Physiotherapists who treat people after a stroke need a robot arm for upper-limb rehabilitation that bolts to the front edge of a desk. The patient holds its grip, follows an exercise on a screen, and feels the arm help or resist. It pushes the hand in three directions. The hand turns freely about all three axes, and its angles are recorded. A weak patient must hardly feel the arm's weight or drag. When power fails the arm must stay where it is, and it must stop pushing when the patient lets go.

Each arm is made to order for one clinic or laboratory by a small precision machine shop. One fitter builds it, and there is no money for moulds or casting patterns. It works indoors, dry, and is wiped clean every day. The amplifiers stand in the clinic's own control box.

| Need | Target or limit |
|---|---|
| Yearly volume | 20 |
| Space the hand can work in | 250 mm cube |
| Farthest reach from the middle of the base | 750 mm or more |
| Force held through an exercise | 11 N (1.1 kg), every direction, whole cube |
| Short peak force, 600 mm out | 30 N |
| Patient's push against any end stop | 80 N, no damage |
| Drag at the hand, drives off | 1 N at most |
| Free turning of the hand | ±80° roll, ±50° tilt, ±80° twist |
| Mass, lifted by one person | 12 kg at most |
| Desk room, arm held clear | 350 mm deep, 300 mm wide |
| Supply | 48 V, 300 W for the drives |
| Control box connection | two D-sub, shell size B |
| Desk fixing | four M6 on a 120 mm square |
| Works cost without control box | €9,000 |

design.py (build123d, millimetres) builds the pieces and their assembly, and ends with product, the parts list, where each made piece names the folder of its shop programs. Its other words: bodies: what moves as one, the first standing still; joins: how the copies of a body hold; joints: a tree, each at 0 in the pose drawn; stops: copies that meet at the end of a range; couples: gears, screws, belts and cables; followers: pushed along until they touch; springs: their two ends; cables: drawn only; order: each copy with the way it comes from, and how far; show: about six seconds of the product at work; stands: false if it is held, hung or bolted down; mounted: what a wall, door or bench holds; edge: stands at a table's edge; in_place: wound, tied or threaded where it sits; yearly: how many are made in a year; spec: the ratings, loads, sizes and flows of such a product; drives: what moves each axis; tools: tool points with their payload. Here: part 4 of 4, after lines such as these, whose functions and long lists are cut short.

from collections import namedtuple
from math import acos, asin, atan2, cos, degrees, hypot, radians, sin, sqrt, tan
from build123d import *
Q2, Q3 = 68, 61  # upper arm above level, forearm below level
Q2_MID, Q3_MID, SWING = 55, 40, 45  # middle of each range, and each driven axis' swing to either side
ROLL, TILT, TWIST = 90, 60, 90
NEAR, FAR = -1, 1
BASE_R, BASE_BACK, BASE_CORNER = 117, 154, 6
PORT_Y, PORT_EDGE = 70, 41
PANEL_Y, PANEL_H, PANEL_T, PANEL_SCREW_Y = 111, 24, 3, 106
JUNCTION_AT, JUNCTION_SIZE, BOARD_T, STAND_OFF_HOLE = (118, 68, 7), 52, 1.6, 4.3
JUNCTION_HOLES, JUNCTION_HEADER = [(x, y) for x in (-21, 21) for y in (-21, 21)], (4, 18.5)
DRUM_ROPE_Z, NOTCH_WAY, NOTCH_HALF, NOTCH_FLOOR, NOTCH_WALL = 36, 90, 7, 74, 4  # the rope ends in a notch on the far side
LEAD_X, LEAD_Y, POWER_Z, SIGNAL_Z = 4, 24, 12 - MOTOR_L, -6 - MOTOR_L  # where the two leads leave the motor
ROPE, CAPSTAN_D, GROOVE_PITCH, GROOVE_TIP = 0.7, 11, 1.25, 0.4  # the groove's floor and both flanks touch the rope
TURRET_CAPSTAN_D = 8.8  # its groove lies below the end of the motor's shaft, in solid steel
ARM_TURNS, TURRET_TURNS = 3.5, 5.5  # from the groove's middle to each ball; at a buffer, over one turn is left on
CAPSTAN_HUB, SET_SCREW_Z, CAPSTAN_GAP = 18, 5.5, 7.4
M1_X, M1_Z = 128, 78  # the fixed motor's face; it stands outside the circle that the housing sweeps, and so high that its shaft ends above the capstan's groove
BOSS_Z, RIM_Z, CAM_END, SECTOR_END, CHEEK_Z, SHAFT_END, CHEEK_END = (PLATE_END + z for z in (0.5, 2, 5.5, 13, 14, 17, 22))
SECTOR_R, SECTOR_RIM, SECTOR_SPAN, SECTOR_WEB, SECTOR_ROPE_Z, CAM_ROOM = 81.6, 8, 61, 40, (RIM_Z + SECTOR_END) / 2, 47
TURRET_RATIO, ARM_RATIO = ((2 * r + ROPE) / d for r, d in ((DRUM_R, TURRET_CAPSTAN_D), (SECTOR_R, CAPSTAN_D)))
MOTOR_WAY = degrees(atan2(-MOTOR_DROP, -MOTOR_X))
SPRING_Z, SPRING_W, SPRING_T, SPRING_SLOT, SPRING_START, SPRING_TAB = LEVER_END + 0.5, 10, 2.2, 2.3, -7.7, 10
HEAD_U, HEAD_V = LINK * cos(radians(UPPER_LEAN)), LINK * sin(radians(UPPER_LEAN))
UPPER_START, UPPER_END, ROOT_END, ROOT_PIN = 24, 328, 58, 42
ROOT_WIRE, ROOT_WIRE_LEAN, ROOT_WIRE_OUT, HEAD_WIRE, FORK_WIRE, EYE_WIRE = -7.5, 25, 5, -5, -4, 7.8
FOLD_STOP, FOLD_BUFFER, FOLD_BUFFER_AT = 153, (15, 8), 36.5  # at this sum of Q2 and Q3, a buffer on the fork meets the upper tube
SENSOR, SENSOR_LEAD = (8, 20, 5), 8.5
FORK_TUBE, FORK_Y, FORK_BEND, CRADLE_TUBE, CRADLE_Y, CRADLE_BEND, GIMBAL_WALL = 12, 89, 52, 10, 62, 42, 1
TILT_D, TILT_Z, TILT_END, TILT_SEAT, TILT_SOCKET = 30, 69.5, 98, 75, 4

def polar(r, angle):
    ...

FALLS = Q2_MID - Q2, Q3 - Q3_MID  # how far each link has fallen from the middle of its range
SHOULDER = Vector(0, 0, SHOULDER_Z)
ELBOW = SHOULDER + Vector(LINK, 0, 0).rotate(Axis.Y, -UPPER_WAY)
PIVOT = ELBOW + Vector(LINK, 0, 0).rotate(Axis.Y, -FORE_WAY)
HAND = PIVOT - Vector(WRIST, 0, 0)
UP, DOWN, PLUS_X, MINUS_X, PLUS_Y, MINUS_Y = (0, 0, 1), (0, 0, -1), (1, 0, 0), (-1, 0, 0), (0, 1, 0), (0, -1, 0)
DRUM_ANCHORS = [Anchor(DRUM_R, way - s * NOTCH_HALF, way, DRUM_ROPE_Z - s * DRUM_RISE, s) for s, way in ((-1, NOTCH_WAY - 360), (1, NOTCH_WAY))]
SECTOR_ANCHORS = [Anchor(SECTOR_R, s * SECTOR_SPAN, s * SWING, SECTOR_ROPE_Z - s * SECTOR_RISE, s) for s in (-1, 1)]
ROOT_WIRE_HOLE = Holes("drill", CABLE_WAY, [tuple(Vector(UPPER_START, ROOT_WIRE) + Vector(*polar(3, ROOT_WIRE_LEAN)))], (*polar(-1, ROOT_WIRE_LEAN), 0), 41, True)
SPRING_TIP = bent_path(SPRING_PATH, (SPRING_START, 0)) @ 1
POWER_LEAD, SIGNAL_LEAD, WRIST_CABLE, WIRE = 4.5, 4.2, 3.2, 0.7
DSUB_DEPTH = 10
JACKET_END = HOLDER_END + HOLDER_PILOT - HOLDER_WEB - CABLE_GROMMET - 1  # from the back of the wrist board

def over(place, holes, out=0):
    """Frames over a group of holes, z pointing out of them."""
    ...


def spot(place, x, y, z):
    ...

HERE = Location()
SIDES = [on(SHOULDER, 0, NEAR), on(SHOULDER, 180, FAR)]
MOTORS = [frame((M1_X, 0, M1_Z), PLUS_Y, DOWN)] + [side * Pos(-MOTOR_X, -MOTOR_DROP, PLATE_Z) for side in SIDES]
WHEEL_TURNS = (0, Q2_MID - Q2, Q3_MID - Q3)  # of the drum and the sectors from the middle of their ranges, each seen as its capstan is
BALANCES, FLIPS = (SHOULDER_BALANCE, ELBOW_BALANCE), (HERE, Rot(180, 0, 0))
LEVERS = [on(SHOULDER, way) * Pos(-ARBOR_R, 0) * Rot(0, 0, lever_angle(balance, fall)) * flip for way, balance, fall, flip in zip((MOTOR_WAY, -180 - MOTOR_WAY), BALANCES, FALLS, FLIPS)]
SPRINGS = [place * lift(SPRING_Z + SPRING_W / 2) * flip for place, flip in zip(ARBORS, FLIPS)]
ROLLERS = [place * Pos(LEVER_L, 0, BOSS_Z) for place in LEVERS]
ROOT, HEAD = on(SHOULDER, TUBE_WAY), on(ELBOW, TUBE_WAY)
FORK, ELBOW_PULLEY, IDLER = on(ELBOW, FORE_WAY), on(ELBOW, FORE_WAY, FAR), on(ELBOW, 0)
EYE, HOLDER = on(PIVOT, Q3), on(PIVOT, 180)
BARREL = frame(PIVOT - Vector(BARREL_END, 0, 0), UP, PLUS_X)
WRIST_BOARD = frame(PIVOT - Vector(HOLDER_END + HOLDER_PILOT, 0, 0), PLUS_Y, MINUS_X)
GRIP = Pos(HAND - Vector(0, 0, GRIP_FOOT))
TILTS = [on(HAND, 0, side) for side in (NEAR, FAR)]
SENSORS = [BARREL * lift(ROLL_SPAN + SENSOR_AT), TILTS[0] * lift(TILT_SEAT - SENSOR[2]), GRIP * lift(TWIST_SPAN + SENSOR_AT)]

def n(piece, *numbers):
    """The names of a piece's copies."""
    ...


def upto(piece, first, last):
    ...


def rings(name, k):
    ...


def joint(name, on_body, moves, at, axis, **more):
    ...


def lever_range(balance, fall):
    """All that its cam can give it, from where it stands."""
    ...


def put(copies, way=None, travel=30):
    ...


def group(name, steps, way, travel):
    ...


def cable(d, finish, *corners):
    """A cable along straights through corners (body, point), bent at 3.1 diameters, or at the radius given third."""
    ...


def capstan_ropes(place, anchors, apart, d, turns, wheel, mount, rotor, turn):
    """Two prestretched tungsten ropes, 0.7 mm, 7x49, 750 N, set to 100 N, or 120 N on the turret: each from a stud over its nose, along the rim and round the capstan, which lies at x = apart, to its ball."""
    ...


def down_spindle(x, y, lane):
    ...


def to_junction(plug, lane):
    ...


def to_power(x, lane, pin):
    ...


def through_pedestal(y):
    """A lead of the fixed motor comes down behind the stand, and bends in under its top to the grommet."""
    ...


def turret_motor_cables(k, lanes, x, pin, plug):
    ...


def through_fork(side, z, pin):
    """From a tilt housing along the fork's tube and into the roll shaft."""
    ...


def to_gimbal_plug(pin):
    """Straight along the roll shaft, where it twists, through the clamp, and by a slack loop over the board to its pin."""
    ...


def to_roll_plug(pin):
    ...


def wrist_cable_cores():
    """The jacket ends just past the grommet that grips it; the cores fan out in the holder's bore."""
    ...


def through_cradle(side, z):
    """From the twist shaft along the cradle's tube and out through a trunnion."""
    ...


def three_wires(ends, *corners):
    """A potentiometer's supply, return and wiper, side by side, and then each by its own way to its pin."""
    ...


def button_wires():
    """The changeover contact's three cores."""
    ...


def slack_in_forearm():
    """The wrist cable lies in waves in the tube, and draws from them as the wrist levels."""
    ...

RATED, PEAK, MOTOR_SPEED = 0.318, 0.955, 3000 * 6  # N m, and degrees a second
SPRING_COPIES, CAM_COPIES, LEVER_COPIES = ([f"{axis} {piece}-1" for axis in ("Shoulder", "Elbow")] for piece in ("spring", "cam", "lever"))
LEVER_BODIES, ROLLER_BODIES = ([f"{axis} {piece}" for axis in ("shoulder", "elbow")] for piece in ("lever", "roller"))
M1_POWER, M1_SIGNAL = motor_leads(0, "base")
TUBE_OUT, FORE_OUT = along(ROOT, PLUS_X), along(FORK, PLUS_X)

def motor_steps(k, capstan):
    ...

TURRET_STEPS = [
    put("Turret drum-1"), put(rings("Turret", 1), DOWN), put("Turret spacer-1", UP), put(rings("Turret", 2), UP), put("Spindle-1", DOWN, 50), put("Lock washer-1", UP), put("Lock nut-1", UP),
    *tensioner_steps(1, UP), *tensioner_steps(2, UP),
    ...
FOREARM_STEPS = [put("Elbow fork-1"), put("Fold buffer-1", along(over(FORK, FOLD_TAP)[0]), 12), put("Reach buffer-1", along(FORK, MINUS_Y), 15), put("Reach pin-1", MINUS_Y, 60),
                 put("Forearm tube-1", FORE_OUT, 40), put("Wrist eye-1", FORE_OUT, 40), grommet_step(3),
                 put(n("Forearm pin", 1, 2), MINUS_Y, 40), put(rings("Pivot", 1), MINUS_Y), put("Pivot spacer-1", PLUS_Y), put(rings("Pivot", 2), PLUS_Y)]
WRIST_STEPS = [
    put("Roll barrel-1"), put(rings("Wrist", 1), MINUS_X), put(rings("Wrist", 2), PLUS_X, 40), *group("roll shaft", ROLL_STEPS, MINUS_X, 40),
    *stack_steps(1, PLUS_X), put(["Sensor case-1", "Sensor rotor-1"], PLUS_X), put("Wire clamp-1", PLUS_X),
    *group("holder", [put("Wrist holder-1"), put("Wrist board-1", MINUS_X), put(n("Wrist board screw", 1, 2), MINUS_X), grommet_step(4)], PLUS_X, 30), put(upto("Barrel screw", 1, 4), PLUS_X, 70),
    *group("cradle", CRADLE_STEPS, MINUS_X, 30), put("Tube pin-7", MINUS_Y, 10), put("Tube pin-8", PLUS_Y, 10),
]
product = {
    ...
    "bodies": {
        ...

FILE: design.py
        "forearm": ["Elbow fork-1", "Forearm tube-1", "Wrist eye-1", "Cable grommet-3", "Fold buffer-1", *n("Forearm pin", 1, 2), "Elbow pulley-1", *upto("Elbow pulley screw", 1, 5), *n("Elbow bearing outer", 3, 4),
                    "Reach pin-1", "Reach buffer-1", *n("Pivot bearing outer", 1, 2), "Lower levelling loop-1"],
        "holder": ["Wrist holder-1", "Wrist disc-1", "Axle-1", *n("Axle spacer", 1, 2), "Pivot spacer-1", "Axle washer-1", "Axle screw-1", *n("Wrist disc screw", 1, 2), *n("Pivot bearing inner", 1, 2), "Roll barrel-1",
                   *upto("Barrel screw", 1, 4), "Wrist board-1", *n("Wrist board screw", 1, 2), *n("Wrist bearing outer", 1, 2), "Sensor case-1", "Cable grommet-4", "Wire clamp-1"],
        "fork": ["Roll shaft-1", "Stop pin-1", "Circlip-1", "Sensor rotor-1", *n("Wrist bearing inner", 1, 2), *n("Fork tube", 1, 2), *n("Tilt housing", 1, 2), *n("Stop pin", 3, 4), *n("Tilt bearing outer", 1, 2), "Sensor case-2",
                 *n("Tube pin", 1, 2, 7, 8), *n("Blanking plug", 1, 2), "Wrist wave washer-1", "Wrist shim-1"],
        "cradle": ["Twist shaft-1", "Stop pin-2", "Circlip-2", *n("Sensor rotor", 2, 3), *n("Wrist bearing inner", 3, 4), *n("Cradle tube", 1, 2), *n("Trunnion", 1, 2), *n("Tilt bearing inner", 1, 2),
                   *upto("Tube pin", 3, 6), *n("Tilt spacer", 1, 2), *n("Tilt circlip", 1, 2), "Wrist wave washer-2", "Wrist shim-2"],
        "grip": ["Grip hub-1", "Grip-1", *n("Grip screw", 1, 2), "Enable button-1", *n("Wrist bearing outer", 3, 4), "Sensor case-3"],
    },
    # Screws go in with medium threadlocker. Inner rings are push fits, held by shoulders, shims, spacers, screws and circlips.
    "joins": [
        # Tubes are bonded in jigs, the gimbal's on a mandrel along the tilt axis, and are drilled and pinned there.
        # The tilt housings are bonded last, held in against the trunnions' shoulders, so that the cradle has no end float.
        *[[copy, host, "glue"] for host, copies in {
            "Base plate-1": upto("Foot", 1, 4), "Upper tube-1": ["Arm root-1", "Elbow head-1"], "Forearm tube-1": ["Elbow fork-1", "Wrist eye-1"], "Roll shaft-1": n("Fork tube", 1, 2), "Twist shaft-1": n("Cradle tube", 1, 2),
            "Cradle tube-1": ["Trunnion-1"], "Cradle tube-2": ["Trunnion-2"], "Fork tube-1": ["Tilt housing-1"], "Fork tube-2": ["Tilt housing-2"]}.items() for copy in copies],
        # A tip bearing is bonded where its motor's shaft holds it; the elbow's and the pivot's outer rings, where their clamped axle holds them.
        *[[f"Tip bearing outer-{k}", host, "glue"] for k, host in enumerate(("Pedestal-1", "Near cheek-1", "Far cheek-1"), 1)],
        *[[copy, host, "glue"] for host, copies in {"Elbow head-1": n("Elbow bearing outer", 1, 2), "Elbow fork-1": n("Elbow bearing outer", 3, 4), "Wrist eye-1": n("Pivot bearing outer", 1, 2)}.items() for copy in copies],
        *[[copy, host, "press"] for host, copies in {
            "Base plate-1": n("Base dowel", 1, 2), "Pedestal-1": [*n("Base dowel", 3, 4), "Grommet-1"], "Junction board-1": upto("Stand-off", 1, 4),
            "Turret drum-1": [*n("Turret bearing outer", 1, 2), *upto("Drum dowel", 1, 4)], "Motor plate-1": ["Buffer pin-1"], "Motor plate-2": ["Buffer pin-2"],
            "Sector-1": ["Shoulder bearing outer-1", *n("Sector dowel", 1, 2)], "Sector-2": ["Shoulder bearing outer-3", *n("Sector dowel", 3, 4)], "Arm root-1": ["Root bearing outer-1", "Root pin-1", "Cable grommet-1"],
            "Shoulder lever-1": [*n("Lever bearing outer", 1, 2), "Roller pin-1"], "Elbow lever-1": [*n("Lever bearing outer", 3, 4), "Roller pin-2"],
            "Roller pin-1": ["Roller bearing inner-1"], "Roller pin-2": ["Roller bearing inner-2"], "Drive pulley-1": ["Shoulder bearing outer-2"], "Elbow head-1": ["Head pin-1", "Cable grommet-2"],
            "Elbow fork-1": ["Forearm pin-1", "Reach pin-1", "Cable grommet-3"], "Reach pin-1": ["Reach buffer-1"], "Wrist eye-1": ["Forearm pin-2"], "Wrist holder-1": ["Cable grommet-4"],
            "Idler-1": ["Elbow axle-1"], "Wrist disc-1": ["Axle-1"], "Roll barrel-1": [*n("Wrist bearing outer", 1, 2), "Wire clamp-1"], "Roll shaft-1": ["Stop pin-1", *n("Tube pin", 1, 2)],
            "Tilt housing-1": ["Tilt bearing outer-1", "Stop pin-3", "Blanking plug-1", "Tube pin-7"], "Tilt housing-2": ["Tilt bearing outer-2", "Stop pin-4", "Blanking plug-2", "Tube pin-8"], "Trunnion-1": ["Tube pin-5"], "Trunnion-2": ["Tube pin-6"],
            "Twist shaft-1": ["Stop pin-2", *n("Tube pin", 3, 4)], "Grip hub-1": n("Wrist bearing outer", 3, 4)}.items() for copy in copies],
        *[[f"{name} buffer-{k}", f"{pin}-{k}", "press"] for name, pin in (("Turret", "Buffer screw"), ("Sector", "Buffer pin")) for k in (1, 2)],
        *[[f"Sensor {part}-{k}", f"{host}-1", "press"] for part, hosts in (("case", ("Roll barrel", "Tilt housing", "Grip hub")), ("rotor", ("Roll shaft", "Trunnion", "Twist shaft"))) for k, host in enumerate(hosts, 1)],
        *[[f"Spring arbor-{k}", f"Motor plate-{k}", "clamp"] for k in (1, 2)],
        ["Tip bearing inner-1", "Turret capstan-1", "press"],  # a push fit, so that the motor lifts out; its balls keep the ring in place
        ["Circlip-1", "Roll shaft-1", "snap"], ["Circlip-2", "Twist shaft-1", "snap"], *[[f"Tilt circlip-{k}", f"Trunnion-{k}", "snap"] for k in (1, 2)],
    ],
    # The elbow's axle belongs to the idler, which the ropes keep level; so the elbow's angle is the forearm's from the horizontal.
    "joints": [
        joint("turret", "base", "turret", (0, 0, DRUM_ROPE_Z), UP, range=[-SWING, SWING]),
        joint("shoulder", "turret", "upper arm", SHOULDER, MINUS_Y, range=[Q2 - Q2_MID - SWING, Q2 - Q2_MID + SWING], after={"elbow": FOLD_STOP - Q2_MID - SWING - Q3 - 2}),
        joint("idler", "upper arm", "idler", ELBOW, MINUS_Y),
        joint("elbow", "idler", "forearm", ELBOW, MINUS_Y, range=[Q3_MID - Q3 - SWING, Q3_MID - Q3 + SWING]),
        joint("elbow wheel", "turret", "elbow wheel", SHOULDER, MINUS_Y),
        joint("levelling", "forearm", "holder", PIVOT, MINUS_Y),
        joint("roll", "holder", "fork", BARREL.position, MINUS_X, range=[-ROLL, ROLL], holds_by="hand"),
        joint("tilt", "fork", "cradle", HAND, MINUS_Y, range=[-TILT, TILT], holds_by="hand"),
        joint("twist", "cradle", "grip", GRIP.position, UP, range=[-TWIST, TWIST], holds_by="hand"),
        joint("turret rotor", "base", "turret rotor", MOTORS[0].position, UP),
        joint("shoulder rotor", "turret", "shoulder rotor", MOTORS[1].position, MINUS_Y),
        joint("elbow rotor", "turret", "elbow rotor", MOTORS[2].position, MINUS_Y),
        *[joint(body, "turret", body, spot(place, 0, 0, CAM_END), MINUS_Y, range=lever_range(balance, fall)) for body, place, balance, fall in zip(LEVER_BODIES, LEVERS, BALANCES, FALLS)],
        *[joint(body, lever_body, body, place.position, MINUS_Y) for body, lever_body, place in zip(ROLLER_BODIES, LEVER_BODIES, ROLLERS)],
    ],
    "followers": [{"joint": body, "between": [f"Roller bearing outer-{k}", CAM_COPIES[k - 1]], "toward": -1} for k, body in enumerate(LEVER_BODIES, 1)],
    # The forearm's angle from level can be stopped only at its sector, through the drive loop: 100 N on the grip there is 950 N in the rope.
    # The fold and reach buffers stop the elbow itself; the reach buffer is met only with the upper arm under 25 degrees.
    "stops": [
        *[{"joint": "turret", "at": s * SWING, "between": [f"Turret buffer-{k}", "Motor stand-1"]} for s, k in ((1, 1), (-1, 2))],
        *[{"joint": "shoulder", "at": Q2 - Q2_MID + s * SWING, "between": ["Sector-1", "Sector buffer-1"]} for s in (1, -1)],
        *[{"joint": "elbow", "at": Q3_MID - Q3 + s * SWING, "between": ["Sector-2", "Sector buffer-2"]} for s in (1, -1)],
        {"joint": "elbow", "at": FOLD_STOP - Q2 - Q3, "between": ["Fold buffer-1", "Upper tube-1"]},
        *[{"joint": "roll", "at": s * ROLL, "between": ["Stop pin-1", "Roll barrel-1"]} for s in (1, -1)],
        *[{"joint": "tilt", "at": s * TILT, "between": ["Trunnion-1", "Stop pin-3"]} for s in (1, -1)],
        *[{"joint": "twist", "at": s * TWIST, "between": ["Grip hub-1", "Stop pin-2"]} for s in (1, -1)],
    ],
    "couples": [
        {"follows": "turret rotor", "drive": "turret", "cable": True, "ratio": -TURRET_RATIO},
        {"follows": "shoulder rotor", "drive": "shoulder", "cable": True, "ratio": -ARM_RATIO},
        {"follows": "elbow wheel", "drive": "elbow", "between": ["Drive pulley-1", "Elbow pulley-1"], "belt": "Drive loop-1"},
        {"follows": "elbow rotor", "drive": "elbow wheel", "cable": True, "ratio": -ARM_RATIO},
        # Each levelling loop runs from a pulley that keeps its attitude, so the next pulley turns back on its link by the link's angle.
        {"follows": "idler", "drive": "shoulder", "between": ["Idler-1", "Fixed pulley-1"], "belt": "Upper levelling loop-1", "ratio": -1},
        {"follows": "levelling", "drive": "elbow", "between": ["Wrist disc-1", "Idler-1"], "belt": "Lower levelling loop-1", "ratio": -1},
    ],
    "drives": [{"joint": name, "by": [f"Motor body-{k}", f"Motor shaft-{k}"], "rated": round(RATED * ratio, 1), "peak": round(PEAK * ratio, 1), "speed": round(MOTOR_SPEED / ratio, -1), "brake": False}
               for k, (name, ratio) in enumerate((("turret", TURRET_RATIO), ("shoulder", ARM_RATIO), ("elbow", ARM_RATIO)), 1)],
    "tools": [{"on": "Grip-1", "at": list(HAND), "payload_kg": 1.1}],  # 11 N at the hand
    "springs": [{"copy": name, "from": ["turret", list(spot(place, SPRING_START, 0, 0))], "to": [body, list(spot(place, *SPRING_TIP))]} for name, body, place in zip(SPRING_COPIES, LEVER_BODIES, SPRINGS)],
    # Supply and amplifiers stand in a box of their own, whose latching stop button cuts the 48 V and leaves the 5 V on.
    # 48 V, 2.9 A rated and 8.7 A peak a motor: amplifiers 1 to 3, power connector (two pins a phase), three 4 x 0.5 mm2 leads to the motors. No brakes.
    # 5 V, 0.5 A: signal connector, ribbon, fuse on the junction board; three 11-core leads to the motors, whose encoders report to the box's counters
    # and whose Hall sensors commutate them. At power-up the user takes each axis to a buffer; the next index pulse is its zero.
    # The ropes' balls keep that pulse at one angle of the wheel. Both studs are taken up alike, and the pulse's offset is stored again whenever they are.
    # An 8-core cable runs to the wrist board, which buffers the roll, tilt and twist potentiometers (three wires each) for the box's analogue inputs.
    # Three of its cores are the enable button's bare changeover contact: the box enables the amplifiers only while ENABLE is high and RELEASED is low,
    # so a broken core cannot enable them, and a short shows when the button is let go.
    # The harness is laid in the base plate's open channel before the pedestal goes on, and plugged in through the hatch. The gimbal's wires are threaded
    # with their contacts crimped on
    "cables": [
        *capstan_ropes(HERE, DRUM_ANCHORS, M1_X, TURRET_CAPSTAN_D, TURRET_TURNS, "turret", "base", "turret rotor", 0),
        *[rope for side, wheel, rotor, turn in zip(SIDES, ("upper arm", "elbow wheel"), ("shoulder rotor", "elbow rotor"), WHEEL_TURNS[1:])
          for rope in capstan_ropes(side * Rot(0, 0, MOTOR_WAY), SECTOR_ANCHORS, SECTOR_R + CAPSTAN_GAP, CAPSTAN_D, ARM_TURNS, wheel, "turret", rotor, turn)],
        cable(POWER_LEAD, "black rubber", M1_POWER, *through_pedestal(-LEAD_X), *to_power(131, -28, 10)),
        cable(SIGNAL_LEAD, "black rubber", M1_SIGNAL, *through_pedestal(LEAD_X), *to_junction(3, 24)),
        *turret_motor_cables(1, (-8.6, 8.1), 104, -10, 0),
        *turret_motor_cables(2, (-4, 0.5), 116, 0, 2),
        cable(1, "grey plastic", *[("base", Vector(JUNCTION_AT) + Vector(*JUNCTION_HEADER, z)) for z in (BOARD_T + 6, 13)], ("base", (141, PORT_Y + 3, 20)), ("base", (141, PORT_Y + 3, 13)), ("base", (BASE_BACK + PANEL_T - DSUB_DEPTH, PORT_Y + 3, 13))),
        cable(WRIST_CABLE, "black rubber", ("holder", spot(WRIST_BOARD, 0, 0, -JACKET_END)), ("holder", spot(HOLDER, EYE_WIRE / sin(radians(Q3)), 0, 0)), ("forearm", spot(EYE, 55, EYE_WIRE - 0.2, 0)), *slack_in_forearm(),
              ("forearm", spot(FORK, 50, FORK_WIRE, 0)), ("forearm", spot(FORK, 25, FORK_WIRE, 0)), ("forearm", spot(FORK, 13, -35, 0)), ("forearm", spot(FORK, -14, -36, 0)),
              ("upper arm", spot(HEAD, *polar(36, -25), 0)), ("upper arm", spot(HEAD, 14, HEAD_WIRE - HEAD_V, 0)),
              ("upper arm", spot(ROOT, UPPER_END - 40, HEAD_WIRE, 0)), ("upper arm", spot(ROOT, 80, ROOT_WIRE, 0)), ("upper arm", spot(ROOT, UPPER_START, ROOT_WIRE, 0)), ("upper arm", over(ROOT, ROOT_WIRE_HOLE, -56)[0].position),
              ("turret", (18, 0, 101)), ("turret", (-14, 0, 101)), ("turret", (0, 0, 76)), *down_spindle(0, 0, 4.3)[1:], *to_junction(1, 4.3)),
        *wrist_cable_cores(),
        *three_wires(map(to_roll_plug, (0, 1, 2)), ("holder", spot(SENSORS[0], SENSOR_LEAD, 0, SENSOR[2]))),
        *three_wires(map(to_gimbal_plug, (0, 1, 2)), ("fork", spot(TILTS[0], -SENSOR_LEAD, 0, TILT_SEAT)), ("fork", spot(TILTS[0], -SENSOR_LEAD, 0, FORK_Y)), *through_fork(NEAR, 1, -0.8)),
        *three_wires(map(to_gimbal_plug, (3, 4, 5)), ("grip", spot(SENSORS[2], 0, -SENSOR_LEAD, SENSOR[2])), ("grip", spot(SENSORS[2], 0, -SENSOR_LEAD, 18)),
                     ("grip", spot(SENSORS[2], 0, -0.9, 18)), *through_cradle(NEAR, -0.3), *through_fork(NEAR, -0.6, -0.8)),
        *button_wires(),
    ],
    "order": [
        put("Base plate-1"), put(upto("Foot", 1, 4), DOWN), put(n("Base dowel", 1, 2), UP), put("Pedestal-1", UP), put(upto("Base screw", 1, 6), DOWN),
        *group("junction board", [put("Junction board-1"), put(upto("Stand-off", 1, 4), DOWN)], PLUS_X, 75), put(upto("Junction screw", 1, 4), DOWN),
        put("Connector panel-1", PLUS_X), put(upto("Panel screw", 1, 4), PLUS_X), put(["Power connector-1", "Signal connector-1"], PLUS_X), put(upto("Jack post", 1, 4), PLUS_X),
        put("Grommet-1", UP), put(rings("Tip", 1), UP), put(n("Base dowel", 3, 4), UP),
        *group("turret", TURRET_STEPS, UP, 40), put(upto("Base screw", 7, 10), DOWN),
        put("Motor stand-1", UP, 60), put(n("Stand screw", 1, 2), UP), *group("motor 1", motor_steps(1, "Turret capstan-1"), UP, 70), put(upto("Motor screw", 1, 4), UP, 115),
        *group("forearm", FOREARM_STEPS, FORE_OUT, 60), put("Elbow shim-1", MINUS_Y), put("Elbow shim-2", PLUS_Y), put(rings("Elbow", 3), MINUS_Y), put(rings("Elbow", 4), PLUS_Y),
        *group("idler", [put("Idler-1"), put("Elbow axle-1", PLUS_Y)], MINUS_Y, 75), put("End washer-1", PLUS_Y), put("End screw-1", PLUS_Y),
        put("Elbow pulley-1", PLUS_Y), put(upto("Elbow pulley screw", 1, 5), PLUS_Y),
        put("Axle spacer-1", MINUS_Y), put("Axle spacer-2", PLUS_Y), *group("wrist", WRIST_STEPS, MINUS_X, 50),
        *group("wrist disc", [put("Wrist disc-1"), put("Axle-1", PLUS_Y)], MINUS_Y, 60), put("Axle washer-1", PLUS_Y), put("Axle screw-1", PLUS_Y), put(n("Wrist disc screw", 1, 2), PLUS_Y, 50),
        *[{"put": [f"{name}-1"], "in_place": "wound"} for name in ("Drive loop", "Lower levelling loop", "Upper levelling loop")],
        put(n("Turret buffer", 1, 2), UP), put(n("Buffer screw", 1, 2), UP), put("Hatch lid-1", UP, 10), put(n("Hatch screw", 1, 2), UP),
        put("Far housing-1", PLUS_Y, 80), put("Near housing-1", MINUS_Y, 80), put("Housing screw-1", MINUS_Y), put("Housing screw-4", PLUS_Y), put(n("Housing screw", 2, 5), MINUS_X), put(n("Housing screw", 3, 6), PLUS_X),
    ],
    "show": [
        {"move": {"shoulder": 20, "elbow": -45, "tilt": 25}, "seconds": 1.2},
        {"move": {"turret": 30, "roll": 45, "twist": 50}, "seconds": 1.1},
        {"move": {"turret": -30, "roll": -45, "twist": -50, "tilt": -25}, "seconds": 1.6},
        {"move": {"turret": 0, "shoulder": 32, "elbow": -10, "roll": 0, "twist": 0}, "seconds": 1.2},
        {"move": {"shoulder": 0, "elbow": 0, "tilt": 0}, "seconds": 1},
    ],
    "stands": False,
    "mounted": ["Base plate-1"],
    "edge": [-1, 0, BASE_R + 5],  # it is bolted down at the desk's edge
    "spec": {"grams": 9600, "volts": 48, "watts": 300},
}
